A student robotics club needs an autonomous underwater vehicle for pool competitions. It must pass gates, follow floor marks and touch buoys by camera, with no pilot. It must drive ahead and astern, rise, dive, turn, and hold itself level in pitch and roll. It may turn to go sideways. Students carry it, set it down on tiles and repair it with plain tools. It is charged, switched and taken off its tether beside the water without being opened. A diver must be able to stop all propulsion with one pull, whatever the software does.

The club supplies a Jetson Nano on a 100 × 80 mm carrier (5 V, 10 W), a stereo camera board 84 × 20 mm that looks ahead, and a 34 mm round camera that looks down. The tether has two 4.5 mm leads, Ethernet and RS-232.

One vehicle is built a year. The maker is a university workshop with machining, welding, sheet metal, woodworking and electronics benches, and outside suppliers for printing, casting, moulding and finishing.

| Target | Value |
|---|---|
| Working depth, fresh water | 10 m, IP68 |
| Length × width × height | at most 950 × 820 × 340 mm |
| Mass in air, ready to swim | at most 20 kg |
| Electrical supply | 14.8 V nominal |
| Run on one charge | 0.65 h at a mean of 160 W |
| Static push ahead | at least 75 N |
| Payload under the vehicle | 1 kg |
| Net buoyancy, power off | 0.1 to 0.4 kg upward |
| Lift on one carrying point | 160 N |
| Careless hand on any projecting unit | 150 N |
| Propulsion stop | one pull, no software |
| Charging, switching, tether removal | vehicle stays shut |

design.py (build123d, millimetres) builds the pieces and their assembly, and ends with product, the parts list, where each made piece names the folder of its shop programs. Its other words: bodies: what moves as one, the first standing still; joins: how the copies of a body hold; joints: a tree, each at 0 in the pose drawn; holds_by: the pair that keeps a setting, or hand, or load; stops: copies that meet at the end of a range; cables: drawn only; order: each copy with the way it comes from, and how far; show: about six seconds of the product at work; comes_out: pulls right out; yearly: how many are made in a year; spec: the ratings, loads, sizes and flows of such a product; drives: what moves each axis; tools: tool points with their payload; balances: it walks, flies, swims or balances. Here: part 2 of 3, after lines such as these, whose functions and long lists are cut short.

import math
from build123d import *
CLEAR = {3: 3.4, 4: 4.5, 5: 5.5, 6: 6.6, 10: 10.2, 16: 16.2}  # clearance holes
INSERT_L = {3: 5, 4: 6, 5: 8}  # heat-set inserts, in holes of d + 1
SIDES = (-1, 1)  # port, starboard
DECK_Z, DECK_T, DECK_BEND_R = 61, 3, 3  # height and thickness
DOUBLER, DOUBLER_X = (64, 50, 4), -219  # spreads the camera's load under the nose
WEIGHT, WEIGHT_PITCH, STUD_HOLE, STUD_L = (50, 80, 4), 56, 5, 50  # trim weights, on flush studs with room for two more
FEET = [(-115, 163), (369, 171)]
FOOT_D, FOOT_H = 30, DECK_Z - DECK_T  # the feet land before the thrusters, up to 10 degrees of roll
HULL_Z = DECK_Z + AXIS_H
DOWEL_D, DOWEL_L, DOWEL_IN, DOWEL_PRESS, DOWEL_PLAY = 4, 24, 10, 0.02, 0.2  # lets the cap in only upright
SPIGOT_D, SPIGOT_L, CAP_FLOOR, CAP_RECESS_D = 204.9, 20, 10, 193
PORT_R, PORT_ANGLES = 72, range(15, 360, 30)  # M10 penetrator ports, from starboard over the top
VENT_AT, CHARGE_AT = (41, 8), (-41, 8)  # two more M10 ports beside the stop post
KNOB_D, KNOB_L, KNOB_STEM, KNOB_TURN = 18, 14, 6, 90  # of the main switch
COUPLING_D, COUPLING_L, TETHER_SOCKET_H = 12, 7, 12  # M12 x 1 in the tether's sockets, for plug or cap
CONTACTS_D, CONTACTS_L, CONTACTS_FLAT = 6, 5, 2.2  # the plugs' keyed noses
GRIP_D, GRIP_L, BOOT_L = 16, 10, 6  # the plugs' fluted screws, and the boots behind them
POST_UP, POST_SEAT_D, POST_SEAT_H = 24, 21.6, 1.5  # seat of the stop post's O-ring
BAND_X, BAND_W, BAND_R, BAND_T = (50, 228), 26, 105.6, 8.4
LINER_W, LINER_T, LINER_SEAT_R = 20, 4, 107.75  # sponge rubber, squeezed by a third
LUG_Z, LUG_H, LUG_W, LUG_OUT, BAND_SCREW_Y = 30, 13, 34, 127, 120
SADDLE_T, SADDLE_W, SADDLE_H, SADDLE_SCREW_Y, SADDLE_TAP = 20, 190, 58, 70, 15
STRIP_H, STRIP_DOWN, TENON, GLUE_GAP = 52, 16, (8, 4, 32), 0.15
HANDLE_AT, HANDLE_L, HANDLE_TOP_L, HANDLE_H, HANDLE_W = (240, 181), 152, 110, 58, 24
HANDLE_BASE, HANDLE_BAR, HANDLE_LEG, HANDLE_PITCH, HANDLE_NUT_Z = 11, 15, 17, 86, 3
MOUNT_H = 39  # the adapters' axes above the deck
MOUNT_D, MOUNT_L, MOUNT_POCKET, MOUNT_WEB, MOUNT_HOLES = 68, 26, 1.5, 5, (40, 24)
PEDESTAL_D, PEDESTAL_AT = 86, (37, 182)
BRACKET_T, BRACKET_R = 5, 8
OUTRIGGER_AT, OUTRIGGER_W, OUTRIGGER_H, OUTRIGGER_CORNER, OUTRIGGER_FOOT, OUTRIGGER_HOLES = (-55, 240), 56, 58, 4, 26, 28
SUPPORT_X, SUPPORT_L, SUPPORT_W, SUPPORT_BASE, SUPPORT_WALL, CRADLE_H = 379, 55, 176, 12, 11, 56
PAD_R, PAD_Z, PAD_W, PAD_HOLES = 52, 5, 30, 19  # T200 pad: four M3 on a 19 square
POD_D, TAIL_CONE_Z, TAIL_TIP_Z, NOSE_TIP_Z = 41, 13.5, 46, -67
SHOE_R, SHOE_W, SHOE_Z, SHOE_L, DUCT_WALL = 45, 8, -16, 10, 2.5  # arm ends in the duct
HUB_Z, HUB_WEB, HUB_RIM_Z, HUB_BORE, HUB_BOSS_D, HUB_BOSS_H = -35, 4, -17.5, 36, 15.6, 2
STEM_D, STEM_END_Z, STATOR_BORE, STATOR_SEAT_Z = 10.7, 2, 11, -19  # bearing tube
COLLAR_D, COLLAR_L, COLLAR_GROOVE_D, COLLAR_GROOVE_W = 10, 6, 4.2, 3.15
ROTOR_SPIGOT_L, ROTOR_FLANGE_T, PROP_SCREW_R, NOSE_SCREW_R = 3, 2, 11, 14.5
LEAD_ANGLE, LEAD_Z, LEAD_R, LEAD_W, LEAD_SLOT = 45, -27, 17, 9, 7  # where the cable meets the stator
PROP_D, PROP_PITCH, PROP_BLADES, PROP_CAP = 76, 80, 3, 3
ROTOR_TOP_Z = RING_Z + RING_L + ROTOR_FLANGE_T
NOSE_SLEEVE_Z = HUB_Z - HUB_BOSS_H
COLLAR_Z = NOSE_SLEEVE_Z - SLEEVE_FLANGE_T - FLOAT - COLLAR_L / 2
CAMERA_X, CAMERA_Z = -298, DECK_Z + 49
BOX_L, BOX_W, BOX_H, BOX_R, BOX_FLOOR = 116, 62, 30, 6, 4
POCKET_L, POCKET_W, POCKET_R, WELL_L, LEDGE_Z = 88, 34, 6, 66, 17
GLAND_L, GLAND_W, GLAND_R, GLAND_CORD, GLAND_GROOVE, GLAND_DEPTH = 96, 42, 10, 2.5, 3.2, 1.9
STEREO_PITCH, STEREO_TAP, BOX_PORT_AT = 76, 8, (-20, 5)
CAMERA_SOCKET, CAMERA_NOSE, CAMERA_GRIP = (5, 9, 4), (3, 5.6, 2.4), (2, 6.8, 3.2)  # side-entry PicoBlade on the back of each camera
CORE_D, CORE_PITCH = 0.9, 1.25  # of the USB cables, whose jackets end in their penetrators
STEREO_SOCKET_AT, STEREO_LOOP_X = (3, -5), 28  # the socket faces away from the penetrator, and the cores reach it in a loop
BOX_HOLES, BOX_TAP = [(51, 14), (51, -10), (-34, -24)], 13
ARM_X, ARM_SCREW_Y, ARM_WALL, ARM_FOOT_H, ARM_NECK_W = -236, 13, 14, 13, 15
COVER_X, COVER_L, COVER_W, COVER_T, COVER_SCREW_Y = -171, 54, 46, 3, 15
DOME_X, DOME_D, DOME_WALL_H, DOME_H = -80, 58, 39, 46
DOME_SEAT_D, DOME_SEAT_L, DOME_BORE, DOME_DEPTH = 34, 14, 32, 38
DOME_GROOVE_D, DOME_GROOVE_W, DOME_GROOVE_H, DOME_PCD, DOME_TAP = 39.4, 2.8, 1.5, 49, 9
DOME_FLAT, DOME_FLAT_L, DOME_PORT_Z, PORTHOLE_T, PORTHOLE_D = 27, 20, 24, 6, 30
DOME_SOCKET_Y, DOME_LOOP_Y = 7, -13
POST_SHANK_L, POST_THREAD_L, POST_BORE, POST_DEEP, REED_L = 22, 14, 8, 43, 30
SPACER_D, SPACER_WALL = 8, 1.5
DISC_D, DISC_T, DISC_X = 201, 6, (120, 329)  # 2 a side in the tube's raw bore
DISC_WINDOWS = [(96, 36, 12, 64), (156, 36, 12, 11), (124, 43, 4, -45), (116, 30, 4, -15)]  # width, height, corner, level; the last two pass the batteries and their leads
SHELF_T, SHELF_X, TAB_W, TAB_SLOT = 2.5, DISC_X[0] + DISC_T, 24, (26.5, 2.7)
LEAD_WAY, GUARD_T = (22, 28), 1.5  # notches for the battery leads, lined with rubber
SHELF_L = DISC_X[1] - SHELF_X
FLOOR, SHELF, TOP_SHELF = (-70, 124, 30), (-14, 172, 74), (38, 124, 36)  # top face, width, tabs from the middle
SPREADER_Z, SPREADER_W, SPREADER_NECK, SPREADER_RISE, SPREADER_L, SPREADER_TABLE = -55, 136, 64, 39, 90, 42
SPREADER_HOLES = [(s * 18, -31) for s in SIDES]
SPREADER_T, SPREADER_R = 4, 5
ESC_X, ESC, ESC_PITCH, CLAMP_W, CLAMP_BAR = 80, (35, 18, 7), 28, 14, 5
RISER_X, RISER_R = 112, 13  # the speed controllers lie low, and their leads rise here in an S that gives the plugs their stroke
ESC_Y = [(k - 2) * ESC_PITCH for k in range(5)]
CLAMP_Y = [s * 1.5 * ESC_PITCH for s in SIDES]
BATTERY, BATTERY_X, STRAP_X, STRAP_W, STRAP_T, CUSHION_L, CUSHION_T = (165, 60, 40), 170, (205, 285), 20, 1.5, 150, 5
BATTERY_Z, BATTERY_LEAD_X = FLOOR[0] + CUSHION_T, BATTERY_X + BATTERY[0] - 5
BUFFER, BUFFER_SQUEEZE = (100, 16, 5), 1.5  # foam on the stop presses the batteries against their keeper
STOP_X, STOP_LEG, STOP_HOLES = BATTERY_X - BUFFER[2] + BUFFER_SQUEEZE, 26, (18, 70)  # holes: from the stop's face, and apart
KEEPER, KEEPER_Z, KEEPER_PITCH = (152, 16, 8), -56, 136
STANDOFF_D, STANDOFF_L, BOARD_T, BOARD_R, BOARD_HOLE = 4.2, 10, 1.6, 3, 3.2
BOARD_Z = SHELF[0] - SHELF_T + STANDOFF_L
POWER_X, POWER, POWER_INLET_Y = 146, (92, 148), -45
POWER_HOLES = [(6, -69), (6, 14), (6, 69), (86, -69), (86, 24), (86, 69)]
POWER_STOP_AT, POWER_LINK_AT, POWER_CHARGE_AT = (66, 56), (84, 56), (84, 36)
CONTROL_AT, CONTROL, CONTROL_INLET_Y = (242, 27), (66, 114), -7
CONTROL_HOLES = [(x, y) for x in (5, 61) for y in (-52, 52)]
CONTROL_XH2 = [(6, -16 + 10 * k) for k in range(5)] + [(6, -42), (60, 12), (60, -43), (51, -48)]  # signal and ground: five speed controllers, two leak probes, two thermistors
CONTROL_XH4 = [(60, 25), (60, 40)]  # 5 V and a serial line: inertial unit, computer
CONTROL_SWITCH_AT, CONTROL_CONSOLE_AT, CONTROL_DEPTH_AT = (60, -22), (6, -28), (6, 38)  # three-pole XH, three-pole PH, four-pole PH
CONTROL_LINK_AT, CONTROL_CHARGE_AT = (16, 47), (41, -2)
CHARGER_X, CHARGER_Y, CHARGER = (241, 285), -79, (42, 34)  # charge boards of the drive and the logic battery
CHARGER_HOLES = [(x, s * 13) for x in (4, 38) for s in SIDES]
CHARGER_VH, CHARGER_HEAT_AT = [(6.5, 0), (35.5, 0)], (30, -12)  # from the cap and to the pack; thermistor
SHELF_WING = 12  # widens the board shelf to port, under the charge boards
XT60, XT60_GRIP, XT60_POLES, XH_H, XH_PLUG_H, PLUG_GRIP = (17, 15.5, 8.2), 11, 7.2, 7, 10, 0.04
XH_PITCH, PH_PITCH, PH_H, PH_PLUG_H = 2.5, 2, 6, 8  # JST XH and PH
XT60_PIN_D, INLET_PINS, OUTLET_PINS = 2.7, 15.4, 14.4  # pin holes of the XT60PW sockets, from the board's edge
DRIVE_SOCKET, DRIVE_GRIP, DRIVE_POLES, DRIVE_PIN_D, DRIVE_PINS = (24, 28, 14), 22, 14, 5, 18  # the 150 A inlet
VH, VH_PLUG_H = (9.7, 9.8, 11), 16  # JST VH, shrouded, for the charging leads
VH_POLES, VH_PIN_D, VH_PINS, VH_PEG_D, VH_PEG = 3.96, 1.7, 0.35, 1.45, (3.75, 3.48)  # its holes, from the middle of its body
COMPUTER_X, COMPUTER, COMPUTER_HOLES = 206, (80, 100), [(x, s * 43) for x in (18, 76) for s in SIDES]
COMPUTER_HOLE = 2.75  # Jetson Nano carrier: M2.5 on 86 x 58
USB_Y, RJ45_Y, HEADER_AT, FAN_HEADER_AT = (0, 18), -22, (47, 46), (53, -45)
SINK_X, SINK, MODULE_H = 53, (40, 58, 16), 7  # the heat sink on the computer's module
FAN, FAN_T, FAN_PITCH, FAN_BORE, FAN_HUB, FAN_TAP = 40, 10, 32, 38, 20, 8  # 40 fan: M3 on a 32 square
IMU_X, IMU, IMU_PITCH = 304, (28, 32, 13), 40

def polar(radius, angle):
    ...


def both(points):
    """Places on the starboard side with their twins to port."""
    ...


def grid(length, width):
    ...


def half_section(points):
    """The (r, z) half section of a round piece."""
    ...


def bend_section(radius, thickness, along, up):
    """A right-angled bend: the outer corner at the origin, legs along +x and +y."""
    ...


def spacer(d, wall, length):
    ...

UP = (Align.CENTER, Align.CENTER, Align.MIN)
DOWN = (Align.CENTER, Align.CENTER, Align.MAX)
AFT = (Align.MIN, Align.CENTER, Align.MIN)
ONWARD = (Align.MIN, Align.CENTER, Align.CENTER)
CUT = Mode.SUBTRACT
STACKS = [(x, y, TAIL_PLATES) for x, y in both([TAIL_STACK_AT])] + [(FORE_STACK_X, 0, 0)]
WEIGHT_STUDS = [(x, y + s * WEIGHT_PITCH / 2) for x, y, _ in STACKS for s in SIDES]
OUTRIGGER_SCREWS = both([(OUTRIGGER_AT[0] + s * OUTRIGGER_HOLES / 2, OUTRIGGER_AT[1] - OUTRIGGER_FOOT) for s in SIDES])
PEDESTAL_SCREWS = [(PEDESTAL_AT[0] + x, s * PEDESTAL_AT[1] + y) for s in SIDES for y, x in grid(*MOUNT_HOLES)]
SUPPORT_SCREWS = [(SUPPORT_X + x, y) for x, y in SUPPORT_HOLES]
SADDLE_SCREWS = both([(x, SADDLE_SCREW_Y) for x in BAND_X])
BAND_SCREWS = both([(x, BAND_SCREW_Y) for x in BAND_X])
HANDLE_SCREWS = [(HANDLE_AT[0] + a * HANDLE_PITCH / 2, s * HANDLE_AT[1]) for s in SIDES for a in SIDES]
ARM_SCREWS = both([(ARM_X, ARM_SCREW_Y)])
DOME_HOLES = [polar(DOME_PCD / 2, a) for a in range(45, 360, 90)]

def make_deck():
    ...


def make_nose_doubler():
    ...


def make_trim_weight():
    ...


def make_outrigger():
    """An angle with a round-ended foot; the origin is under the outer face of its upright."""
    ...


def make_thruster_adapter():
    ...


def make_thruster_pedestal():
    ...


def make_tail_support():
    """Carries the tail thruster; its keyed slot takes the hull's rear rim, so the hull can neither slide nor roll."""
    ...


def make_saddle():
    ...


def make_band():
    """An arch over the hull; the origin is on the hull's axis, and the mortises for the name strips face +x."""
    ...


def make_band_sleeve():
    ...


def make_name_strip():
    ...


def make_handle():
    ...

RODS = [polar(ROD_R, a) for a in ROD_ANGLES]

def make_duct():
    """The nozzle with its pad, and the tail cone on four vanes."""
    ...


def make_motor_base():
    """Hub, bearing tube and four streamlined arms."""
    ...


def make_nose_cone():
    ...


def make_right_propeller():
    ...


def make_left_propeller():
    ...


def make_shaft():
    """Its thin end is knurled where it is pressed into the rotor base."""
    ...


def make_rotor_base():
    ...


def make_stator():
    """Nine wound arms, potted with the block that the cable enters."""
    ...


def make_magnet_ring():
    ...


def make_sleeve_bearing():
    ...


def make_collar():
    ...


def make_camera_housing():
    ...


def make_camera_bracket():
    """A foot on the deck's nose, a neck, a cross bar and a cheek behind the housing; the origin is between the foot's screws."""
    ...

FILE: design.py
def make_camera_pod():
    r = DOME_D / 2
    with BuildPart() as pod:
        with BuildSketch(Plane.XZ):
            with BuildLine():
                Polyline((0, DOME_H), (0, DOME_DEPTH), (DOME_BORE / 2, DOME_DEPTH), (DOME_BORE / 2, DOME_SEAT_L), (DOME_SEAT_D / 2, DOME_SEAT_L), (DOME_SEAT_D / 2, 0), (r, 0), (r, DOME_WALL_H))
                TangentArc((0, DOME_H), (r, DOME_WALL_H), tangent=(1, 0))
            make_face()
        revolve(axis=Axis.Z)
        with BuildSketch():
            Circle((DOME_GROOVE_D + DOME_GROOVE_W) / 2)
            Circle((DOME_GROOVE_D - DOME_GROOVE_W) / 2, mode=CUT)
        extrude(amount=DOME_GROOVE_H, mode=CUT)
        with Locations(*DOME_HOLES):
            Cylinder(3 / 2, DOME_TAP, align=UP, mode=CUT)  # M3
        with Locations(Plane((0, DOME_FLAT, DOME_PORT_Z), x_dir=(1, 0, 0), z_dir=(0, 1, 0))):
            Box(DOME_D, DOME_FLAT_L, 5, align=UP, mode=CUT)
            Cylinder(10 / 2, DOME_FLAT, align=DOWN, mode=CUT)  # M10 penetrator
    return pod.part


def make_porthole():
    with BuildPart() as porthole:
        with BuildSketch():
            Circle(DOME_D / 2)
            with Locations(*DOME_HOLES):
                Circle(CLEAR[3] / 2, mode=CUT)
        extrude(amount=PORTHOLE_T)
    return porthole.part


def make_camera_seal():
    with BuildPart() as seal:
        with BuildSketch() as gland:
            RectangleRounded(GLAND_L, GLAND_W, GLAND_R)
        with BuildSketch(Plane.YZ):
            with Locations((GLAND_W / 2, 0)):
                Circle(GLAND_CORD / 2)
        sweep(seal.pending_faces[-1], path=gland.wire())
    return seal.part


STEREO_MOUTH = Pos(*STEREO_SOCKET_AT, -CAMERA_SOCKET[2] / 2) * Rot(Z=180)
FLOOR_MOUTH = Pos(0, DOME_SOCKET_Y, DOME_SEAT_L + CAMERA_SOCKET[2] / 2) * Rot(Z=90)


def make_stereo_camera():
    with BuildPart() as camera:
        Box(STEREO_PITCH + 8, 20, BOARD_T, align=UP)
        with GridLocations(48, 0, 2, 1):
            Box(15, 15, 5, align=UP)
            Cylinder(6.5, BOX_H - LEDGE_Z - 1, align=UP)
        with GridLocations(STEREO_PITCH, 0, 2, 1):
            Cylinder(BOARD_HOLE / 2, BOARD_T, align=UP, mode=CUT)
        with Locations(STEREO_MOUTH):
            Box(*CAMERA_SOCKET, align=ONWARD)
            Box(*CAMERA_NOSE, align=ONWARD, mode=CUT)
    return camera.part


def make_floor_camera():
    with BuildPart() as camera:
        revolve(half_section([(0, 1), (7, 1), (7, 6), (DOME_SEAT_D / 2 - 0.1, 6), (DOME_SEAT_D / 2 - 0.1, DOME_SEAT_L), (0, DOME_SEAT_L)]), axis=Axis.Z)
        with Locations(FLOOR_MOUTH):
            Box(*CAMERA_SOCKET, align=ONWARD)
            Box(*CAMERA_NOSE, align=ONWARD, mode=CUT)
    return camera.part


# ---------------------------------------------------------------- tray

POWER_POSTS = [(POWER_X + x, y) for x, y in POWER_HOLES]
CONTROL_POSTS = [(CONTROL_AT[0] + x, CONTROL_AT[1] + y) for x, y in CONTROL_HOLES]
CHARGER_POSTS = [(front + x, CHARGER_Y + y) for front in CHARGER_X for x, y in CHARGER_HOLES]
BOARD_POSTS = POWER_POSTS + CONTROL_POSTS + CHARGER_POSTS
COMPUTER_POSTS = [(COMPUTER_X + x, y) for x, y in COMPUTER_HOLES]
BATTERIES = both([(BATTERY_X + BATTERY[0] / 2, BATTERY[1] / 2)])
IMU_SCREWS = both([(IMU_X, IMU_PITCH / 2)])
KEEPER_SCREWS = [(s * KEEPER_PITCH / 2, KEEPER_Z) for s in SIDES]
STOP_SCREWS = both([(STOP_X - STOP_HOLES[0], STOP_HOLES[1] / 2)])
LOGIC_INLET_Y = CONTROL_AT[1] + CONTROL_INLET_Y
LEAD_WAYS = [(DISC_X[1], y) for y in (POWER_INLET_Y, LOGIC_INLET_Y)]
TAB_SLOTS = [(s * tab, level - SHELF_T / 2) for level, _, tab in (FLOOR, SHELF, TOP_SHELF) for s in SIDES]


def make_tray_disc():
    with BuildPart() as disc:
        with BuildSketch():
            Circle(DISC_D / 2)
            for width, height, corner, level in DISC_WINDOWS:
                with Locations((0, level)):
                    RectangleRounded(width, height, corner, mode=CUT)
            with Locations(*TAB_SLOTS):
                SlotOverall(*TAB_SLOT, mode=CUT)
            with Locations(*RODS, *KEEPER_SCREWS):
                Circle(CLEAR[4] / 2, mode=CUT)
        extrude(amount=DISC_T)
        chamfer(disc.edges().filter_by(GeomType.CIRCLE).filter_by(lambda e: e.radius > DISC_D / 2 - 1).sort_by(Axis.Z)[-1], 1)
    return disc.part


def shelf_plan(width, tab):
    """A plate between the discs, with two tabs at each end."""
    with BuildSketch() as plan:
        with Locations((SHELF_X + SHELF_L / 2, 0)):
            Rectangle(SHELF_L, width)
            with GridLocations(0, 2 * tab, 1, 2):
                RectangleRounded(SHELF_L + 2 * DISC_T - 2, TAB_W, 2)
    return plan.sketch


def make_battery_floor():
    with BuildPart() as floor:
        extrude(shelf_plan(*FLOOR[1:]), amount=SHELF_T)
        with Locations(*both([(x, FLOOR[1] / 2) for x in STRAP_X])):
            Box(STRAP_W + 2, FLOOR[1] - 2 * BATTERY[1], SHELF_T, align=UP, mode=CUT)
        with BuildSketch():
            with Locations(*both([(sum(STRAP_X) / 2, BATTERY[1] / 2)])):
                RectangleRounded(130, 32, 8)
            with Locations(*STOP_SCREWS):
                Circle(CLEAR[4] / 2)
        extrude(amount=SHELF_T, mode=CUT)
    return floor.part


def make_battery_stop():
    """An angle ahead of the batteries; the origin is under the outer face of its upright."""
    with BuildPart() as stop:
        extrude(Plane.YZ * bend_section(SHELF_T, SHELF_T, STOP_LEG, STOP_LEG), amount=BUFFER[0] / 2, both=True)
        with Locations(*[(s * STOP_HOLES[1] / 2, STOP_HOLES[0]) for s in SIDES]):
            Cylinder(CLEAR[4] / 2, SHELF_T, align=UP, mode=CUT)
    return stop.part


def make_battery_keeper():
    """A plastic bar across the rear disc's window, which can't chafe the packs."""
    with BuildPart() as keeper:
        with BuildSketch():
            RectangleRounded(*KEEPER[:2], 4)
            with GridLocations(KEEPER_PITCH, 0, 2, 1):
                Circle(CLEAR[4] / 2, mode=CUT)
        extrude(amount=KEEPER[2])
    return keeper.part


def make_board_shelf():
    with BuildPart() as shelf:
        extrude(shelf_plan(*SHELF[1:]), amount=SHELF_T)
        with BuildSketch():
            with Locations((DISC_X[1], -SHELF[1] / 2)):
                RectangleRounded(DISC_X[1] - CHARGER_X[0] + 2, 2 * SHELF_WING, 4, align=(Align.MAX, Align.CENTER))
        extrude(amount=SHELF_T)
        with BuildSketch():
            with Locations(*[(front + CHARGER[0] / 2, CHARGER_Y) for front in CHARGER_X]):
                RectangleRounded(CHARGER[0] - 20, CHARGER[1] - 12, 4)
            with Locations(*LEAD_WAYS):
                RectangleRounded(2 * LEAD_WAY[0], LEAD_WAY[1], 4)
            with Locations((POWER_X + POWER[0] / 2, 0)):
                RectangleRounded(POWER[0] - 28, POWER[1] - 10, 8)
            with Locations((CONTROL_AT[0] + CONTROL[0] / 2, 14)):
                RectangleRounded(42, 112, 8)
            with Locations(*BOARD_POSTS):
                Circle(STANDOFF_D / 2)
        extrude(amount=SHELF_T, mode=CUT)
    return shelf.part


def make_computer_shelf():
    with BuildPart() as shelf:
        extrude(shelf_plan(*TOP_SHELF[1:]), amount=SHELF_T)
        with BuildSketch():
            with Locations((SHELF_X + 46, 0)):
                RectangleRounded(70, TOP_SHELF[1] - 22, 6)  # the fuses are reached through here
            with Locations((COMPUTER_X + 46, 0)):
                RectangleRounded(68, 70, 6)  # saves weight, and lets air at the computer's underside
            with Locations(*COMPUTER_POSTS):
                Circle(STANDOFF_D / 2)
            with Locations(*IMU_SCREWS):
                Circle(CLEAR[3] / 2)
        extrude(amount=SHELF_T, mode=CUT)
    return shelf.part


def make_short_spacer():
    return spacer(SPACER_D, SPACER_WALL, DISC_X[0] - CAP_FLOOR)


def make_long_spacer():
    return spacer(SPACER_D, SPACER_WALL, SHELF_L)


def make_heat_spreader():
    """Takes the speed controllers' heat to the wet cap; the origin is where the plane of its table meets the cap."""
    with BuildPart() as spreader:
        corner = Plane((0, 0, -SPREADER_T), x_dir=(1, 0, 0), z_dir=(0, -1, 0))
        extrude(corner * bend_section(SPREADER_R, SPREADER_T, SPREADER_L - 10, SPREADER_RISE), amount=SPREADER_NECK / 2, both=True)
        with BuildSketch():
            with Locations((SPREADER_L - SPREADER_TABLE / 2, 0)):
                RectangleRounded(SPREADER_TABLE, SPREADER_W, 4)
        extrude(amount=-SPREADER_T)
        with Locations(*[(ESC_X - CAP_FLOOR, y) for y in CLAMP_Y]):
            Cylinder(4 / 2, SPREADER_T, align=DOWN, mode=CUT)  # M4
        with BuildSketch(Plane.YZ):
            with Locations(*[(y, z - SPREADER_Z) for y, z in SPREADER_HOLES]):
                Circle(CLEAR[4] / 2)
        extrude(amount=SPREADER_T, mode=CUT)
    return spreader.part


def make_controller_clamp():
    with BuildPart() as clamp:
        with BuildSketch():
            RectangleRounded(CLAMP_W, SPREADER_W, 2)
        extrude(amount=ESC[2] + CLAMP_BAR)
        with Locations(*[(0, y) for y in ESC_Y]):
            Box(CLAMP_W, ESC[1] + 0.4, ESC[2], align=UP, mode=CUT)
        with Locations(*[(0, y) for y in CLAMP_Y]):
            Cylinder(CLEAR[4] / 2, ESC[2] + CLAMP_BAR, align=UP, mode=CUT)
    return clamp.part


def circuit_board(size, holes, sockets, vh_sockets):
    """A bare board; the origin is the middle of its front edge. sockets: place, pitch and diameter of each pair of heavy pins."""
    with BuildPart() as board:
        with BuildSketch():
            RectangleRounded(*size, BOARD_R, align=(Align.MIN, Align.CENTER))
            with Locations(*holes):
                Circle(BOARD_HOLE / 2, mode=CUT)
            for middle, poles, d in [*sockets, *[((x + VH_PINS, y), VH_POLES, VH_PIN_D) for x, y in vh_sockets]]:
                with Locations(middle), GridLocations(0, poles, 1, 2):
                    Circle(d / 2, mode=CUT)
            with Locations(*vh_sockets), Locations(VH_PEG):
                Circle(VH_PEG_D / 2, mode=CUT)
        extrude(amount=BOARD_T)
    return board.part


def make_power_board():
    outlets = [((OUTLET_PINS, y), XT60_POLES, XT60_PIN_D) for y in ESC_Y]
    return circuit_board(POWER, POWER_HOLES, [((POWER[0] - DRIVE_PINS, POWER_INLET_Y), DRIVE_POLES, DRIVE_PIN_D), *outlets], [POWER_CHARGE_AT])


def make_control_board():
    return circuit_board(CONTROL, CONTROL_HOLES, [((CONTROL[0] - INLET_PINS, CONTROL_INLET_Y), XT60_POLES, XT60_PIN_D)], [CONTROL_CHARGE_AT])


def make_charge_board():
    return circuit_board(CHARGER, CHARGER_HOLES, [], CHARGER_VH)


# ---------------------------------------------------------------- bought units

def rounded_block(size, radius):
    with BuildPart() as block:
        Box(*size, align=UP)
        fillet(block.edges().filter_by(Axis.X), radius)
    return block.part


def make_battery():
    return rounded_block(BATTERY, 3)


def foam_pad(*size):
    with BuildPart() as pad:
        Box(*size, align=UP)
    return pad.part


def make_edge_guard():
    """Rubber channel on the three edges of a notch; the origin is at the notch's mouth, under the shelf."""
    length, width = 2 * LEAD_WAY[0], LEAD_WAY[1]
    with BuildPart() as guard:
        with BuildSketch(Plane.XY.offset(-GUARD_T)):
            RectangleRounded(length + 4, width + 4, 6)
            RectangleRounded(length - 2 * GUARD_T, width - 2 * GUARD_T, 4 - GUARD_T, mode=CUT)
        extrude(amount=SHELF_T + 2 * GUARD_T)
        with BuildSketch():
            Rectangle(2 * length, 2 * width)
            RectangleRounded(length, width, 4, mode=CUT)
        extrude(amount=SHELF_T, mode=CUT)
        split(bisect_by=Plane.YZ.offset(-1), keep=Keep.BOTTOM)
    return guard.part


def make_speed_controller():
    return rounded_block(ESC, 1)


def make_battery_strap():
    height = BATTERY[2] + CUSHION_T + SHELF_T
    with BuildPart() as strap:
        with BuildSketch(Plane.YZ):
            with Locations((0, height / 2 - SHELF_T)):
                RectangleRounded(2 * (BATTERY[1] + STRAP_T), height + 2 * STRAP_T, 2)
                Rectangle(2 * BATTERY[1], height, mode=CUT)
        extrude(amount=STRAP_W / 2, both=True)
    return strap.part


FAN_HOLES = grid(FAN_PITCH, FAN_PITCH)
SINK_TOP = BOARD_T + MODULE_H + SINK[2]


def make_computer():
    """Carrier board, module with its heat sink, USB-A and RJ45 sockets, the header that feeds it and the one for its fan."""
    with BuildPart() as computer:
        Box(*COMPUTER, BOARD_T, align=AFT)
        with Locations(*COMPUTER_HOLES):
            Cylinder(COMPUTER_HOLE / 2, BOARD_T, align=UP, mode=CUT)
        with Locations((SINK_X, 0, BOARD_T)):
            Box(46, 70, MODULE_H, align=UP)
            with Locations((0, 0, MODULE_H)):
                Box(*SINK[:2], 3, align=UP)
                with GridLocations(0, 7, 1, 9):
                    Box(SINK[0], 2, SINK[2], align=UP)
        with Locations((SINK_X, 0, SINK_TOP)), Locations(*FAN_HOLES):
            Cylinder(2.8, SINK[2], align=DOWN)
            Cylinder(3 / 2, FAN_TAP, align=DOWN, mode=CUT)  # M3
        with Locations(*[(0, y, BOARD_T) for y in USB_Y]):
            Box(17, 14.5, 15.5, align=AFT)
            with Locations((0, 0, 1.5), (0, 0, 9.5)):
                Box(9, 12, 4.5, align=AFT, mode=CUT)
        with Locations((0, RJ45_Y, BOARD_T)):
            Box(21, 16, 13.5, align=AFT)
            with Locations((0, 0, 3)):
                Box(14, 11.7, 8, align=AFT, mode=CUT)
        with Locations((*HEADER_AT, BOARD_T)):
            Box(46, 7, 9, align=UP)
            with Locations((0, 0, 3)):
                Box(12, 5, 6, align=UP, mode=CUT)
        with Locations((*FAN_HEADER_AT, BOARD_T)):
            Box(12, 6, 9, align=UP)
            with Locations((0, 0, 3)):
                Box(10, 4, 6, align=UP, mode=CUT)
    return computer.part


def make_fan():
    """Blows down into the heat sink."""
    with BuildPart() as fan:
        with BuildSketch():
            RectangleRounded(FAN, FAN, 3)
            Circle(FAN_BORE / 2, mode=CUT)
            with Locations(*FAN_HOLES):
                Circle(CLEAR[3] / 2, mode=CUT)
        extrude(amount=FAN_T)
        with BuildSketch():
            for angle in (0, 90):
                Rectangle(FAN - 1, 2, rotation=angle)
        extrude(amount=1.5)
        Cylinder(FAN_HUB / 2, FAN_T - 0.5, align=UP)
        for k in range(7):
            with BuildSketch(Plane.YZ.rotated((0, 0, k * 360 / 7)).offset(FAN_HUB / 2 - 1.5)):
                with Locations((0, FAN_T / 2 + 0.7)):
                    Rectangle(9, 0.8, rotation=40)
            extrude(amount=(FAN_BORE - FAN_HUB) / 2)
    return fan.part


def make_inertial_unit():
    with BuildPart() as unit:
        Box(IMU[0], IMU_PITCH + 8, 2, align=UP)
        Box(*IMU, align=UP)
        with GridLocations(0, IMU_PITCH, 1, 2):
            Cylinder(BOARD_HOLE / 2, 2, align=UP, mode=CUT)
    return unit.part


def plug(nose, grip):
    """A plug that points along +x: its nose and its grip, each (length, width, height), meet at the origin."""
    with BuildPart() as body:
        Box(*grip, align=(Align.MAX, Align.CENTER, Align.CENTER))
        fillet(body.edges().filter_by(Axis.X), 1)
        Box(*nose, align=ONWARD)
    return body.part


def keyed_section(size, inset):
    """The outline of a power plug, keyed by two cut corners like the XT60."""
    with BuildSketch(Plane.YZ) as section:
        Rectangle(size[1] - 2 * inset, size[2] - 2 * inset)
        chamfer(section.vertices().group_by(Axis.X)[0], 2.4 - inset / 2)
    return section.sketch


def power_socket(size):
    with BuildPart() as socket:
        extrude(keyed_section(size, 0), amount=size[0], dir=(1, 0, 0))
        extrude(keyed_section(size, 1), amount=size[0] - 10, dir=(1, 0, 0), mode=CUT)
    return socket.part


def power_plug(size, grip):
    with BuildPart() as body:
        extrude(keyed_section(size, 0), amount=grip, dir=(-1, 0, 0))
        extrude(keyed_section(size, 1 - PLUG_GRIP / 2), amount=size[0] - 10, dir=(1, 0, 0))
    return body.part


def jst_socket(depth, width, height):
    """An upright shrouded socket with its keyway."""
    with BuildPart() as socket:
        Box(depth, width, height, align=UP)
        with Locations((0, 0, 2)):
            Box(depth - 1.65, width - 1.7, height, align=UP, mode=CUT)
            Box(depth, 1.2, height, align=AFT, mode=CUT)
    return socket.part


def jst_plug(depth, width, top):
    with BuildPart() as body:
        with Locations((0, 0, 2)):
            Box(depth - 1.65 + PLUG_GRIP, width - 1.7, top - 2, align=UP)
            Box(depth / 2 - 0.1, 1, top - 2, align=AFT)
    return body.part


def xh(poles):
    """Depth and width of a JST XH socket."""
    return 5.75, XH_PITCH * poles + 2.4


def ph(poles):
    """Depth and width of a JST PH socket."""
    return 4.5, PH_PITCH * poles + 1.9


PENETRATOR_H, PENETRATOR_L, SHORT_THREAD_L, FITTING_HEAD = 22, 20, 10, 8


def bulkhead_fitting(thread, bore, cap):
    """An M10 fitting with an O-ring groove under its head, and a cap nut or knob of that height."""
    # A penetrator's rubber closes the bore on its cable
    with BuildPart() as fitting:
        Cylinder(9, 2.5, align=UP)
        with BuildSketch():
            RegularPolygon(7.7, 6, major_radius=False)
        extrude(amount=FITTING_HEAD)
        if cap:
            Cylinder(5.5, 10, align=UP)
            with BuildSketch(Plane.XY.offset(10)):
                RegularPolygon(7, 6, major_radius=False)
            extrude(amount=cap - 4)
            with Locations((0, 0, 6 + cap)):
                Cone(6.8, 5, 4, align=UP)
        with BuildSketch():
            Circle(7.85)
            Circle(5.75, mode=CUT)
        extrude(amount=1.15, mode=CUT)
        Cylinder(10 / 2, thread, align=DOWN)
        if bore:
            Cylinder(bore / 2, 2 * PENETRATOR_H + 2, mode=CUT)
    return fitting.part


def contacts_section(play):
    with BuildSketch() as section:
        Circle(CONTACTS_D / 2 + play)
        with Locations((CONTACTS_FLAT + play, 0)):
            Rectangle(CONTACTS_D, CONTACTS_D, align=(Align.MIN, Align.CENTER), mode=CUT)
    return section.sketch


def make_tether_socket():
    """A bulkhead socket with potted contacts, which keeps the hull tight with or without its plug."""
    floor = TETHER_SOCKET_H - COUPLING_L - 1
    with BuildPart() as socket:
        add(bulkhead_fitting(PENETRATOR_L, 0, 0))
        with Locations((0, 0, TETHER_SOCKET_H)):
            Cylinder(7.5, TETHER_SOCKET_H - FITTING_HEAD, align=DOWN)
            Cylinder(COUPLING_D / 2, TETHER_SOCKET_H - floor, align=DOWN, mode=CUT)  # M12 x 1
        extrude(Pos(Z=floor) * contacts_section(0.05), amount=-CONTACTS_L, mode=CUT)
    return socket.part


def make_tether_cap():
    """A fluted screw that seals on the socket's rim; the origin is on its sealing face."""
    with BuildPart() as cap:
        with BuildSketch():
            Circle(GRIP_D / 2)
            with PolarLocations(GRIP_D / 2 + 0.7, 12):
                Circle(1.2, mode=CUT)
        extrude(amount=GRIP_L)
        Cylinder(COUPLING_D / 2, COUPLING_L, align=DOWN)  # M12 x 1
    return cap.part


def make_tether_plug():
    """The same screw round a keyed nose, with a boot that is moulded on the lead and takes its pull."""
    with BuildPart() as body:
        add(make_tether_cap())
        extrude(Pos(Z=-COUPLING_L) * contacts_section(0), amount=-CONTACTS_L)
        with Locations((0, 0, GRIP_L)):
            Cone(4, 3, BOOT_L, align=UP)
    return body.part


def make_main_switch():
    with BuildPart() as switch:
        add(bulkhead_fitting(PENETRATOR_L, 0, 0))
        Cylinder(KNOB_STEM / 2 + 0.03, FITTING_HEAD, align=UP, mode=CUT)
    return switch.part


def make_switch_knob():
    with BuildPart() as knob:
        with BuildSketch(Plane.XY.offset(FITTING_HEAD + 0.2)):
            Circle(KNOB_D / 2)
            with PolarLocations(KNOB_D / 2 + 1.5, 6):
                Circle(3, mode=CUT)
        extrude(amount=KNOB_L)
        Cylinder(KNOB_STEM / 2, KNOB_L, align=UP)
    return knob.part


def rod(d, length, align=UP):
    with BuildPart() as bar:
        Cylinder(d / 2, length, align=align)
    return bar.part


def make_leak_probe():
    with BuildPart() as probe:
        Box(14, 8, 4, align=UP)
    return probe.part


def liner(angle):
    """Rubber strip round the top of the hull."""
    with BuildPart() as strip:
        with BuildSketch(Plane.XZ.rotated((0, 0, 90 - angle / 2))):
            with Locations((LINER_SEAT_R - LINER_T / 2, 0)):
                Rectangle(LINER_T, LINER_W)
        revolve(axis=Axis.Z, revolution_arc=angle)
    return strip.part


def make_foot():
    with BuildPart() as foot:
        Cone(FOOT_D / 2 - 3, FOOT_D / 2, FOOT_H, align=UP)
        with Locations((0, 0, FOOT_H)):
            Cylinder(4 / 2, 12, align=DOWN, mode=CUT)  # M4
    return foot.part


# ---------------------------------------------------------------- standard parts

def hex_socket(across_flats, top):
    with BuildSketch(Plane.XY.offset(top)) as socket:
        RegularPolygon(across_flats / 2, 6, major_radius=False)
    return socket.sketch


def cap_screw(d, length):
    head, key = {2.5: (4.5, 2), 3: (5.5, 2.5), 4: (7, 3), 5: (8.5, 4)}[d]
    with BuildPart() as screw:
        revolve(half_section([(0, -length), (0.38 * d, -length), (d / 2, 0.12 * d - length), (d / 2, 0), (head / 2, 0), (head / 2, 0.9 * d), (0.45 * head, d), (0, d)]), axis=Axis.Z)
        extrude(hex_socket(key, d), amount=-0.55 * d, mode=CUT)
    return screw.part


def button_screw(d, length):
    head, key = {3: (5.7, 2), 4: (7.6, 2.5), 5: (9.5, 3), 6: (10.5, 4)}[d]
    with BuildPart() as screw:
        with BuildSketch(Plane.XZ):
            with BuildLine():
                Polyline((0.6 * key, 0.55 * d), (0, 0.55 * d), (0, -length), (0.38 * d, -length), (d / 2, 0.12 * d - length), (d / 2, 0), (head / 2, 0), (head / 2, 0.08 * d))
                RadiusArc((0.6 * key, 0.55 * d), (head / 2, 0.08 * d), 0.65 * head)
            make_face()
        revolve(axis=Axis.Z)
        extrude(hex_socket(key, 0.55 * d), amount=-0.35 * d, mode=CUT)
    return screw.part


def hex_screw(length):
    """M4."""
    with BuildPart() as screw:
        extrude(hex_socket(7, 0), amount=2.8)
        Cylinder(4 / 2, length, align=DOWN)
        chamfer(screw.edges().group_by(Axis.Z)[0], 0.45)
    return screw.part


def tapping_screw(length):
    with BuildPart() as screw:
        revolve(half_section([(0, -length), (0.3, -length), (1.45, 2.3 - length), (1.45, 0), (2.75, 0), (2.75, 1.4), (1.8, 2.4), (0, 2.4)]), axis=Axis.Z)
        with Locations((0, 0, 2.4)):
            Box(3, 0.7, 1.3, align=DOWN, mode=CUT)
            Box(0.7, 3, 1.3, align=DOWN, mode=CUT)
    return screw.part


def make_set_screw():
    with BuildPart() as screw:
        revolve(half_section([(0, -3), (1.15, -3), (1.5, -2.64), (1.5, 0), (0, 0)]), axis=Axis.Z)
        extrude(hex_socket(1.5, 0), amount=-1.2, mode=CUT)
    return screw.part


def nut(d):
    """Lock nuts to M6, thin nuts above."""
    flats, height, collar = {3: (5.5, 2.4, 4), 4: (7, 3.2, 5), 5: (8, 4.7, 6.2), 6: (10, 5.2, 7), 10: (16, 5, 5), 16: (24, 8, 8)}[d]
    with BuildPart() as body:
        extrude(hex_socket(flats, 0), amount=height)
        Cylinder(0.45 * flats, collar, align=UP)
        Cylinder(d / 2, collar, align=UP, mode=CUT)
    return body.part


def ring(bore, outside, height, align=UP):
    with BuildPart() as body:
        Cylinder(outside / 2, height, align=align)
        Cylinder(bore / 2, height, align=align, mode=CUT)
    return body.part


def make_dowel():
    with BuildPart() as dowel:
        Cylinder(DOWEL_D / 2, DOWEL_L, align=UP)
        chamfer(dowel.edges().filter_by(GeomType.CIRCLE), 0.4)
    return dowel.part


def insert(d):
    return ring(d, d + 1, INSERT_L[d], DOWN)


def o_ring(bore, cord):
    with BuildPart() as seal:
        Torus((bore + cord) / 2, cord / 2)
    return seal.part


# ---------------------------------------------------------------- places

def place(origin, z=(0, 0, 1), x=None):
    return Plane(origin, x_dir=x or ((0, 1, 0) if z[0] else (1, 0, 0)), z_dir=z).location


def on_deck(points, height=0):
    return [Pos(x, y, DECK_Z + height) for x, y in points]


def under_deck(points, depth=DECK_T):
    return [place((x, y, DECK_Z - depth), (0, 0, -1)) for x, y in points]


def along_hull(x, points=((0, 0),), way=1):
    """Places on the hull's cross-section at x, with z pointing aft (1) or forward (-1)."""
    return [place((x, y, HULL_Z + z), (way, 0, 0)) for y, z in points]


def in_hull(points, level):
    return [Pos(x, y, HULL_Z + level) for x, y in points]


def ports(*angles):
    return along_hull(0, [polar(PORT_R, a) for a in angles], -1)


FLIP = Rot(180, 0, 0)
REACH = MOUNT_L + PAD_R
HEAVE_Z = DECK_Z + MOUNT_H - PAD_Z
AXES = ["port heave", "starboard heave", "tail heave", "port surge", "starboard surge"]
THRUSTERS = [place((OUTRIGGER_AT[0], s * (OUTRIGGER_AT[1] + REACH), HEAVE_Z), x=(0, -s, 0)) for s in SIDES]

THRUSTERS += [place((SUPPORT_X + REACH, 0, HEAVE_Z), x=(-1, 0, 0))]
THRUSTERS += [place((PEDESTAL_AT[0] + PAD_Z, s * PEDESTAL_AT[1], DECK_Z + REACH), (-1, 0, 0), (0, 0, -1)) for s in SIDES]
RIGHT_HANDED, LEFT_HANDED = (0, 2, 3), (1, 4)
MOTORS = [t * Rot(Z=-90 * (k in LEFT_HANDED)) for k, t in enumerate(THRUSTERS)]  # clocked so that each cable leaves on its own side
MOUNTS = [t * place((REACH, 0, PAD_Z), (-1, 0, 0)) for t in THRUSTERS]
CAMERA = place((CAMERA_X, 0, CAMERA_Z), (-1, 0, 0), (0, -1, 0))
DOME = Pos(DOME_X, 0, DECK_Z + PORTHOLE_T)
CAMERA_PORTS = [CAMERA * Pos(*BOX_PORT_AT) * FLIP, DOME * place((0, DOME_FLAT, DOME_PORT_Z), (0, 1, 0))]
POST = along_hull(0, [(0, POST_UP)], -1)[0]
CAMERA_PLUGS = [CAMERA * Pos(Z=LEDGE_Z) * STEREO_MOUTH, DOME * FLOOR_MOUTH]
THRUSTER_PORTS, SIGNAL_PORTS, TETHER_PORTS = (45, 15, 225, 165, 315), (345, 75), (135, 195)  # nose and floor camera; Ethernet and console
TETHER_PLUGS = [port * Pos(Z=TETHER_SOCKET_H) for port in ports(*TETHER_PORTS)]
DEPTH_PORT, RELIEF_PORT, SWITCH_PORT = 285, 255, 105
VENT, CHARGE = along_hull(0, [VENT_AT, CHARGE_AT], -1)
SWITCH = ports(SWITCH_PORT)[0]
ALL_PORTS = ports(*THRUSTER_PORTS, *SIGNAL_PORTS, *TETHER_PORTS, DEPTH_PORT, RELIEF_PORT) + [VENT, CHARGE, SWITCH]
BOARD_TOP = BOARD_Z + BOARD_T
COMPUTER_Z = TOP_SHELF[0] - SHELF_T + STANDOFF_L


def on_boards(control, power=(), charger=()):
    """Places on the control board, then on the power board, then on each charge board."""
    boards = [(CONTROL_AT, control), ((POWER_X, 0), power), *[((front, CHARGER_Y), charger) for front in CHARGER_X]]
    return in_hull([(origin[0] + x, origin[1] + y) for origin, points in boards for x, y in points], BOARD_TOP)


XT60_PLACES = in_hull([(POWER_X - 1, y) for y in ESC_Y], BOARD_TOP + XT60[2] / 2)
XT60_PLACES += [Pos(CONTROL_AT[0] + CONTROL[0] + 1, LOGIC_INLET_Y, HULL_Z + BOARD_TOP + XT60[2] / 2) * Rot(Z=180)]
DRIVE_PLACE = Pos(POWER_X + POWER[0] + 1, POWER_INLET_Y, HULL_Z + BOARD_TOP + DRIVE_SOCKET[2] / 2) * Rot(Z=180)
XH2_PLACES, XH4_PLACES = on_boards(CONTROL_XH2, [POWER_STOP_AT], [CHARGER_HEAT_AT]), on_boards(CONTROL_XH4)
SWITCH_PLACE, CONSOLE_PLACE, DEPTH_PLACE = on_boards([CONTROL_SWITCH_AT, CONTROL_CONSOLE_AT, CONTROL_DEPTH_AT])
LINK_PLACES, VH_PLACES = on_boards([CONTROL_LINK_AT], [POWER_LINK_AT]), on_boards([CONTROL_CHARGE_AT], [POWER_CHARGE_AT], CHARGER_VH)
USB_PLACES = in_hull([(COMPUTER_X, y) for y in USB_Y], COMPUTER_Z + BOARD_T + 11.75)
RJ45_PLACE = Pos(COMPUTER_X, RJ45_Y, HULL_Z + COMPUTER_Z + BOARD_T + 7)
HEADER_PLACE, FAN_HEADER_PLACE = [Pos(COMPUTER_X + x, y, HULL_Z + COMPUTER_Z + BOARD_T + 9) * Rot(Z=90) * Rot(Y=90) for x, y in (HEADER_AT, FAN_HEADER_AT)]
FAN_PLACE = Pos(COMPUTER_X + SINK_X, 0, HULL_Z + COMPUTER_Z + SINK_TOP)
PROBE_Z = -92
PROBES = [along_hull(x, [(0, PROBE_Z)], -1)[0] for x in DISC_X]

# ---------------------------------------------------------------- cable runs

def cable(d, colour, *corners):
    """A cable along straight runs, whose corners are rounded as widely as the runs allow."""
    points = [Vector(c) for c in corners]
    ways = [(b - a).normalized() for a, b in zip(points, points[1:])]
    lengths = [(b - a).length for a, b in zip(points, points[1:])]
    turns = [0] + [math.tan(math.radians(a.get_angle(b)) / 2) for a, b in zip(ways, ways[1:])] + [0]
    spots = [(points[0], ways[0])]
    for k in range(1, len(points) - 1):
        if turns[k] < 0.001:
            spots.append((points[k], ways[k]))
            continue
        radius = min(lengths[k - 1] / (turns[k - 1] + turns[k]), lengths[k] / (turns[k] + turns[k + 1]), 25 * d)
        arc = Edge.make_tangent_arc(points[k] - ways[k - 1] * radius * turns[k], ways[k - 1], points[k] + ways[k] * radius * turns[k])
        spots += [(arc @ t, arc % t) for t in (0, 0.5, 1)]
    spots.append((points[-1], ways[-1]))
    spots = [spot for spot, after in zip(spots, spots[1:]) if (after[0] - spot[0]).length > 1] + spots[-1:]
    return {"d": d, "finish": colour + " rubber", "through": [["vehicle", [round(v, 2) for v in at], [round(v, 3) for v in way]] for at, way in spots]}


def dry(*points):
    """Points inside the hull, with heights from its axis."""
    return [(x, y, HULL_Z + z) for x, y, z in points]


def wet(*points):
    """Points in the water, with heights from the deck."""
    return [(x, y, DECK_Z + z) for x, y, z in points]


def on_port(angle, *stations):
    """Points on the axis of a port."""
    return dry(*[(x, *polar(PORT_R, angle)) for x in stations])


def through_port(angle, outside, inside):
    """The straight run through a penetrator, from a corner outside the cap to one inside it."""
    return on_port(angle, outside, -PENETRATOR_H, PENETRATOR_L, inside)


def at(frame, x=0, y=0, z=0):
    return tuple((frame * Pos(x, y, z)).position)


def down_into(socket, level, top=XH_PLUG_H):
    """The last corner of a lead, over its plug, and its end."""
    x, y, z = at(socket, z=top)
    return [(x, y, HULL_Z + level), (x, y, z)]


def into(socket, grip, pole=0):
    return at(socket, -grip, pole)


def make_cables():
    esc_z, esc_front, esc_back = SPREADER_Z + ESC[2] / 2, ESC_X - ESC[0] / 2, ESC_X + ESC[0] / 2
    wet_runs = [  # the corner beside the duct, the run over the deck, the corner before the cap, the speed controller
        (70, [(-104, -175, 7), (-99, -70, 71), (-99, 36, 115)], -84, 2),
        (70, [(-104, 222, 8), (-190, 150, 21), (-218, 75, 41), (-140, -12, 73)], -78, 4),
        (76, [(386, -104, 7), (262, -131, 4), (-5, -131, 4), (-72, -84, 25)], -84, 1),
        (82, [(14, -238, 6), (-59, -174, 12), (-108, -112, 25), (-142, -45, 77)], -100, 0),
        (82, [(14, 238, 6), (-45, 178, 12), (-50, 128, 12), (-82, 90, 34)], -72, 3),
    ]
    runs, span = [], esc_front - PENETRATOR_L
    for motor, port, (out, run, turn, esc) in zip(MOTORS, THRUSTER_PORTS, wet_runs):
        lead = [at(motor, *polar(r, LEAD_ANGLE), LEAD_Z) for r in (LEAD_R, POD_D / 2 + 4, out)]
        offset = math.dist(polar(PORT_R, port), (ESC_Y[esc], esc_z))
        bow = min(span + offset**2 / span, 2 * span) / 4  # to the corners of the widest S
        runs.append(cable(6.3, "black", *lead, *wet(*run), *through_port(port, turn, PENETRATOR_L + bow), *dry((esc_front - bow, ESC_Y[esc], esc_z), (esc_front, ESC_Y[esc], esc_z))))
    nose, floor, ethernet, console = SIGNAL_PORTS + TETHER_PORTS
    boot = -TETHER_SOCKET_H - GRIP_L - BOOT_L
    usb_z, rj45_z = USB_PLACES[0].position.Z - HULL_Z, RJ45_PLACE.position.Z - HULL_Z
    *pulses, fore_probe, aft_probe, drive_heat, logic_heat, reed, drive_guard, logic_guard = XH2_PLACES
    logic_pack, drive_pack, drive_in, drive_out, logic_in, logic_out = VH_PLACES
    pack_top = BATTERY_Z + BATTERY[2]
    runs += [
        cable(4.5, "black", *[at(CAMERA_PORTS[0], z=z) for z in (-SHORT_THREAD_L, PENETRATOR_H, PENETRATOR_H + 10)],
              *wet(*[(COVER_X + x, 0, 2.5) for x in (-38, -COVER_L / 2 - 2, COVER_L / 2 + 1, 45)], (-126, 50, 7), (-142, 112, 31)), *through_port(nose, -80, 46), *on_port(nose, 62), *dry((72, 50, 40), (104, USB_Y[1], usb_z)), into(USB_PLACES[1], 24)),
        cable(4.5, "black", *[at(CAMERA_PORTS[1], z=z) for z in (-SHORT_THREAD_L, PENETRATOR_H, PENETRATOR_H + 14)], *wet((-104, 78, 48), (-94, 114, 82), (-104, 80, 140), (-110, 32, 158)),
              *through_port(floor, -72, 60), *dry((108, USB_Y[0], usb_z)), into(USB_PLACES[0], 24)),
        cable(4.5, "light grey", *wet((54, -510, 159), (40, -375, 154), (-76, -172, 157)), *on_port(ethernet, -72, boot)),
        cable(4.5, "light grey", *on_port(ethernet, PENETRATOR_L, 55), *dry((100, RJ45_Y, rj45_z)), into(RJ45_PLACE, 24)),
        cable(4.5, "red", *wet((66, -510, 159), (42, -430, 149), (18, -320, 139), (-72, -172, 119)), *on_port(console, -68, boot)),
        cable(4.5, "red", *on_port(console, PENETRATOR_L, 56), *dry((76, -44, 24), (134, -40, 25), (192, -2, 25)), *down_into(CONSOLE_PLACE, 25, PH_PLUG_H)),
        cable(2.5, "black", *on_port(DEPTH_PORT, PENETRATOR_L, 48), *dry((80, 66, -66), (106, 66, -66), (106, 66, 17), (130, 65, 17)), *down_into(DEPTH_PLACE, 17, PH_PLUG_H)),
        cable(2.5, "yellow", at(POST, z=POST_DEEP - REED_L), at(POST, z=-POST_SHANK_L), *dry((64, 0, POST_UP), (104, 50, 22)), *down_into(reed, 22)),
        cable(2.5, "orange", *on_port(SWITCH_PORT, PENETRATOR_L, 40), *dry((72, -10, 16), (130, -10, 16), (200, 4, 16)), *down_into(SWITCH_PLACE, 16)),
        cable(3.5, "brown", *dry(*[(x, CHARGE_AT[0] + 2, CHARGE_AT[1]) for x in (PENETRATOR_L, 42)], (74, -63, 23), (140, -63, 23)), *down_into(drive_in, 23, VH_PLUG_H)),
        cable(3.5, "brown", *dry(*[(x, CHARGE_AT[0] - 2, CHARGE_AT[1]) for x in (PENETRATOR_L, 40)], (72, -68, 23), (140, -68, 23), (240, -87, 23), (268, -87, 23)), *down_into(logic_in, 23, VH_PLUG_H)),
        cable(3.5, "brown", *reversed(down_into(drive_out, 30, VH_PLUG_H)), *down_into(drive_pack, 30, VH_PLUG_H)),
        cable(3.5, "brown", *reversed(down_into(logic_out, 28, VH_PLUG_H)), *down_into(logic_pack, 28, VH_PLUG_H)),
        cable(2, "black", at(FAN_PLACE, y=-FAN / 2, z=FAN_T / 2), at(FAN_PLACE, y=FAN_HEADER_AT[1], z=FAN_T / 2), into(FAN_HEADER_PLACE, 6)),
        cable(3.5, "violet", *reversed(down_into(LINK_PLACES[1], 24)), *down_into(LINK_PLACES[0], 24)),
        cable(2.5, "black", *dry((IMU_X, IMU[1] / 2, TOP_SHELF[0] + 8), (312, 65.8, TOP_SHELF[0] + 12), (312, 65.8, 22)), *down_into(XH4_PLACES[0], 16)),
        cable(3.5, "black", into(HEADER_PLACE, 6), into(HEADER_PLACE, 34), *dry((296, 65.8, 56)), *down_into(XH4_PLACES[1], 22)),
        cable(1.5, "blue", at(PROBES[0], z=4), at(PROBES[0], z=14), *dry((106, -66, -66), (106, -66, 13), (132, -66, 13), (241, -66, 16)), *down_into(fore_probe, 18)),
        cable(1.5, "blue", at(PROBES[1], z=4), at(PROBES[1], z=15), *dry((313, 66, -80), (313, 66, -70), (313, 66, -30), (313, 66, -21), (313, 38, -21), (313, 30, -21), (313, 30, -12), (313, 30, 16)), *down_into(aft_probe, 16)),
        cable(1.5, "green", *dry((BATTERY_LEAD_X, POWER_INLET_Y + 1, pack_top), (BATTERY_LEAD_X, POWER_INLET_Y + 1, 16)), *down_into(drive_heat, 16)),
        cable(1.5, "green", *dry((BATTERY_LEAD_X, POWER_INLET_Y - 1, pack_top), (BATTERY_LEAD_X, POWER_INLET_Y - 1, 14), (284, -68, 14), (284, -84, 14)), *down_into(drive_guard, 14)),
        cable(1.5, "green", *dry((BATTERY_LEAD_X, LOGIC_INLET_Y - 12, pack_top), (BATTERY_LEAD_X, LOGIC_INLET_Y - 12, 25), (326, -76, 25)), *down_into(logic_guard, 20)),
        cable(1.5, "green", *dry((BATTERY_LEAD_X, LOGIC_INLET_Y - 10, pack_top), (BATTERY_LEAD_X, LOGIC_INLET_Y - 10, 22)), *down_into(logic_heat, 22)),
    ]
    for y, socket, signal in zip(ESC_Y, XT60_PLACES, pulses):
        runs.append(cable(1.5, "white", *dry((esc_back - 3, y, SPREADER_Z + ESC[2]), (esc_back - 3, y, 20), (134, y, 20), (196, signal.position.Y, 20)), *down_into(signal, 20)))
        for s, colour in zip(SIDES, ("red", "black")):
            x, pole, z = into(socket, XT60_GRIP, s * XT60_POLES / 2)
            runs.append(cable(3, colour, *dry(*[(station, pole, esc_z) for station in (esc_back, RISER_X - RISER_R, RISER_X)]), *[(station, pole, z) for station in (RISER_X, RISER_X + RISER_R, x)]))
    for k, colour in enumerate(("red", "white", "green", "black")):  # the cameras' cores are slack enough to plug them in outside their housings
        side, level, lane = (k - 1.5) * CORE_PITCH, LEDGE_Z - CAMERA_SOCKET[2] / 2, BOX_PORT_AT[1]
        loop = [(BOX_PORT_AT[0], lane + side, SHORT_THREAD_L), (BOX_PORT_AT[0], lane + side, level), (STEREO_LOOP_X + side, lane + side, level), (STEREO_LOOP_X + side, STEREO_SOCKET_AT[1] - side, level)]
        runs.append(cable(CORE_D, colour, *[at(CAMERA, *point) for point in loop], into(CAMERA_PLUGS[0], CAMERA_GRIP[0], side)))
        loop = [(-side, DOME_FLAT - SHORT_THREAD_L, DOME_PORT_Z), (-side, DOME_LOOP_Y, DOME_PORT_Z), (-side, DOME_LOOP_Y, FLOOR_MOUTH.position.Z)]
        runs.append(cable(CORE_D, colour, *[at(DOME, *point) for point in loop], into(CAMERA_PLUGS[1], CAMERA_GRIP[0], side)))
    for d, socket, grip, poles, colours in ((6.3, DRIVE_PLACE, DRIVE_GRIP, DRIVE_POLES, ("red", "black")), (3, XT60_PLACES[5], XT60_GRIP, XT60_POLES, ("black", "red"))):
        for s, colour in zip(SIDES, colours):
            x, y, z = into(socket, grip, s * poles / 2)
            runs.append(cable(d, colour, *dry((BATTERY_LEAD_X, y, pack_top)), (BATTERY_LEAD_X, y, z), (x, y, z)))
    return runs


if __name__ == "__main__":
    def copies(piece, places):
        return [p * piece for p in places]

    def each(frames, *places):
        return [f * p for f in frames for p in places]

    duct_screws = [Rot(Z=a) * place((SHOE_R + DUCT_WALL, 0, SHOE_Z), (1, 0, 0)) for a in range(0, 360, 90)]
    nose_screws = [Pos(*polar(NOSE_SCREW_R, LEAD_ANGLE + a), HUB_Z - HUB_WEB) * FLIP for a in (90, 270)]
    pad_holes = [Pos(x, y) for x, y in grid(PAD_HOLES, PAD_HOLES)]
    mount_holes = [Pos(x, y) * FLIP for x, y in grid(*MOUNT_HOLES)]
    band_places = [Pos(BAND_X[0], 0, HULL_Z), Pos(BAND_X[1], 0, HULL_Z) * Rot(Z=180)]
    standoffs = in_hull(BOARD_POSTS, SHELF[0] - SHELF_T)
    computer_standoffs = in_hull(COMPUTER_POSTS, TOP_SHELF[0] - SHELF_T)

    assembly = Compound(children=[
        Pos(0, 0, DECK_Z - DECK_T) * make_deck(),  # Deck-1
        *copies(make_trim_weight(), [under_deck([(x, y)], DECK_T + k * WEIGHT[2])[0] for x, y, plates in STACKS for k in range(plates)]),  # Trim weight
        *copies(rod(STUD_HOLE, STUD_L), under_deck(WEIGHT_STUDS, 0)),  # Weight stud
        *copies(nut(5), [under_deck([(x, y + s * WEIGHT_PITCH / 2)], DECK_T + plates * WEIGHT[2])[0] for x, y, plates in STACKS for s in SIDES]),  # Weight nut
        *copies(make_foot(), [Pos(x, y, 0) for x, y in both(FEET)]),  # Foot
        *copies(button_screw(4, 12), on_deck(both(FEET))),  # Foot screw
        *copies(make_outrigger(), [Pos(OUTRIGGER_AT[0], s * OUTRIGGER_AT[1], DECK_Z) * Rot(Z=90 + 90 * s) for s in SIDES]),  # Outrigger
        *copies(button_screw(5, 16), on_deck(OUTRIGGER_SCREWS, BRACKET_T)),  # Outrigger screw
        *copies(nut(5), under_deck(OUTRIGGER_SCREWS)),  # Outrigger nut
        Pos(SUPPORT_X, 0, DECK_Z) * make_tail_support(),  # Tail support-1
        *copies(insert(5), under_deck(SUPPORT_SCREWS, 0)),  # Support insert
        *copies(button_screw(5, 10), under_deck(SUPPORT_SCREWS)),  # Support screw
        *copies(make_saddle(), [place((x - SADDLE_T / 2, 0, DECK_Z), (1, 0, 0)) for x in BAND_X]),  # Saddle
        *copies(liner(100), [along_hull(x, way=-1)[0] for x in BAND_X]),  # Saddle liner
        *copies(button_screw(6, 16), under_deck(SADDLE_SCREWS)),  # Saddle screw
        *copies(make_band(), band_places),  # Band
        *copies(liner(170), [along_hull(x)[0] for x in BAND_X]),  # Band liner
        *copies(make_name_strip(), [Pos(sum(BAND_X) / 2, s * (BAND_R + BAND_T / 2), HULL_Z - STRIP_DOWN) for s in SIDES]),  # Name strip
        *copies(make_band_sleeve(), on_deck(BAND_SCREWS)),  # Band sleeve
        *copies(ring(5.3, 10, 1), on_deck(BAND_SCREWS, LUG_Z + LUG_H)),  # Band washer
        *copies(cap_screw(5, 55), on_deck(BAND_SCREWS, LUG_Z + LUG_H + 1)),  # Band screw
        *copies(nut(5), under_deck(BAND_SCREWS)),  # Band nut
        *copies(make_handle(), on_deck(both([HANDLE_AT]))),  # Handle
        *copies(nut(6), on_deck(HANDLE_SCREWS, HANDLE_NUT_Z)),  # Handle nut
        *copies(button_screw(6, 14), under_deck(HANDLE_SCREWS)),  # Handle screw

        *copies(make_thruster_adapter(), MOUNTS[:3]),  # Thruster adapter
        *copies(make_thruster_pedestal(), MOUNTS[3:]),  # Thruster pedestal
        *copies(insert(4), each(MOUNTS, *mount_holes)),  # Mount insert
        *copies(button_screw(4, 12), each(MOUNTS[:2], *[Pos(Z=-BRACKET_T) * h for h in mount_holes])),  # Adapter screw
        *copies(hex_screw(16), each(MOUNTS[2:3], *[Pos(Z=-SUPPORT_WALL) * h for h in mount_holes])),  # Tail adapter screw
        *copies(button_screw(4, 10), under_deck(PEDESTAL_SCREWS)),  # Pedestal screw
        *copies(cap_screw(3, 10), each(MOUNTS, *[Pos(Z=MOUNT_L - MOUNT_WEB) * h * FLIP for h in pad_holes])),  # Pad screw
        *copies(make_duct(), THRUSTERS),  # Duct
        *copies(insert(3), each(MOUNTS, *[Pos(Z=MOUNT_L) * h * FLIP for h in pad_holes])),  # Pad insert
        *copies(tapping_screw(9.5), each(THRUSTERS, *duct_screws)),  # Duct screw
        *copies(make_motor_base(), MOTORS),  # Motor base
        *copies(make_sleeve_bearing(), each(MOTORS, Pos(Z=NOSE_SLEEVE_Z) * FLIP, Pos(Z=STEM_END_Z))),  # Sleeve bearing
        *copies(make_stator(), MOTORS),  # Stator
        *copies(make_nose_cone(), MOTORS),  # Nose cone
        *copies(tapping_screw(13), each(MOTORS, *nose_screws)),  # Nose screw
        *copies(make_shaft(), THRUSTERS),  # Shaft
        *copies(make_rotor_base(), THRUSTERS),  # Rotor base
        *copies(make_magnet_ring(), THRUSTERS),  # Magnet ring
        *copies(make_collar(), each(THRUSTERS, Pos(Z=COLLAR_Z))),  # Collar
        *copies(make_set_screw(), each(THRUSTERS, place((COLLAR_GROOVE_D / 2 + 3, 0, COLLAR_Z), (1, 0, 0)))),  # Collar screw
        *copies(make_right_propeller(), [THRUSTERS[k] for k in RIGHT_HANDED]),  # Right propeller
        *copies(make_left_propeller(), [THRUSTERS[k] for k in LEFT_HANDED]),  # Left propeller
        *copies(button_screw(3, 8), each(THRUSTERS, *[Pos(s * PROP_SCREW_R, 0, ROTOR_TOP_Z + PROP_CAP) for s in SIDES])),  # Propeller screw

        Pos(ARM_X, 0, DECK_Z) * make_camera_bracket(),  # Camera bracket-1
        Pos(0, 0, DECK_Z - DECK_T - DOUBLER[2]) * make_nose_doubler(),  # Nose doubler-1
        *copies(button_screw(5, 30), on_deck(ARM_SCREWS, ARM_FOOT_H)),  # Bracket screw
        *copies(nut(5), under_deck(ARM_SCREWS, DECK_T + DOUBLER[2])),  # Bracket nut
        CAMERA * make_camera_housing(),  # Camera housing-1
        *copies(button_screw(4, 25), [CAMERA * Pos(x, y, -ARM_WALL) * FLIP for x, y in BOX_HOLES]),  # Housing screw
        CAMERA * Pos(Z=LEDGE_Z) * make_stereo_camera(),  # Stereo camera-1
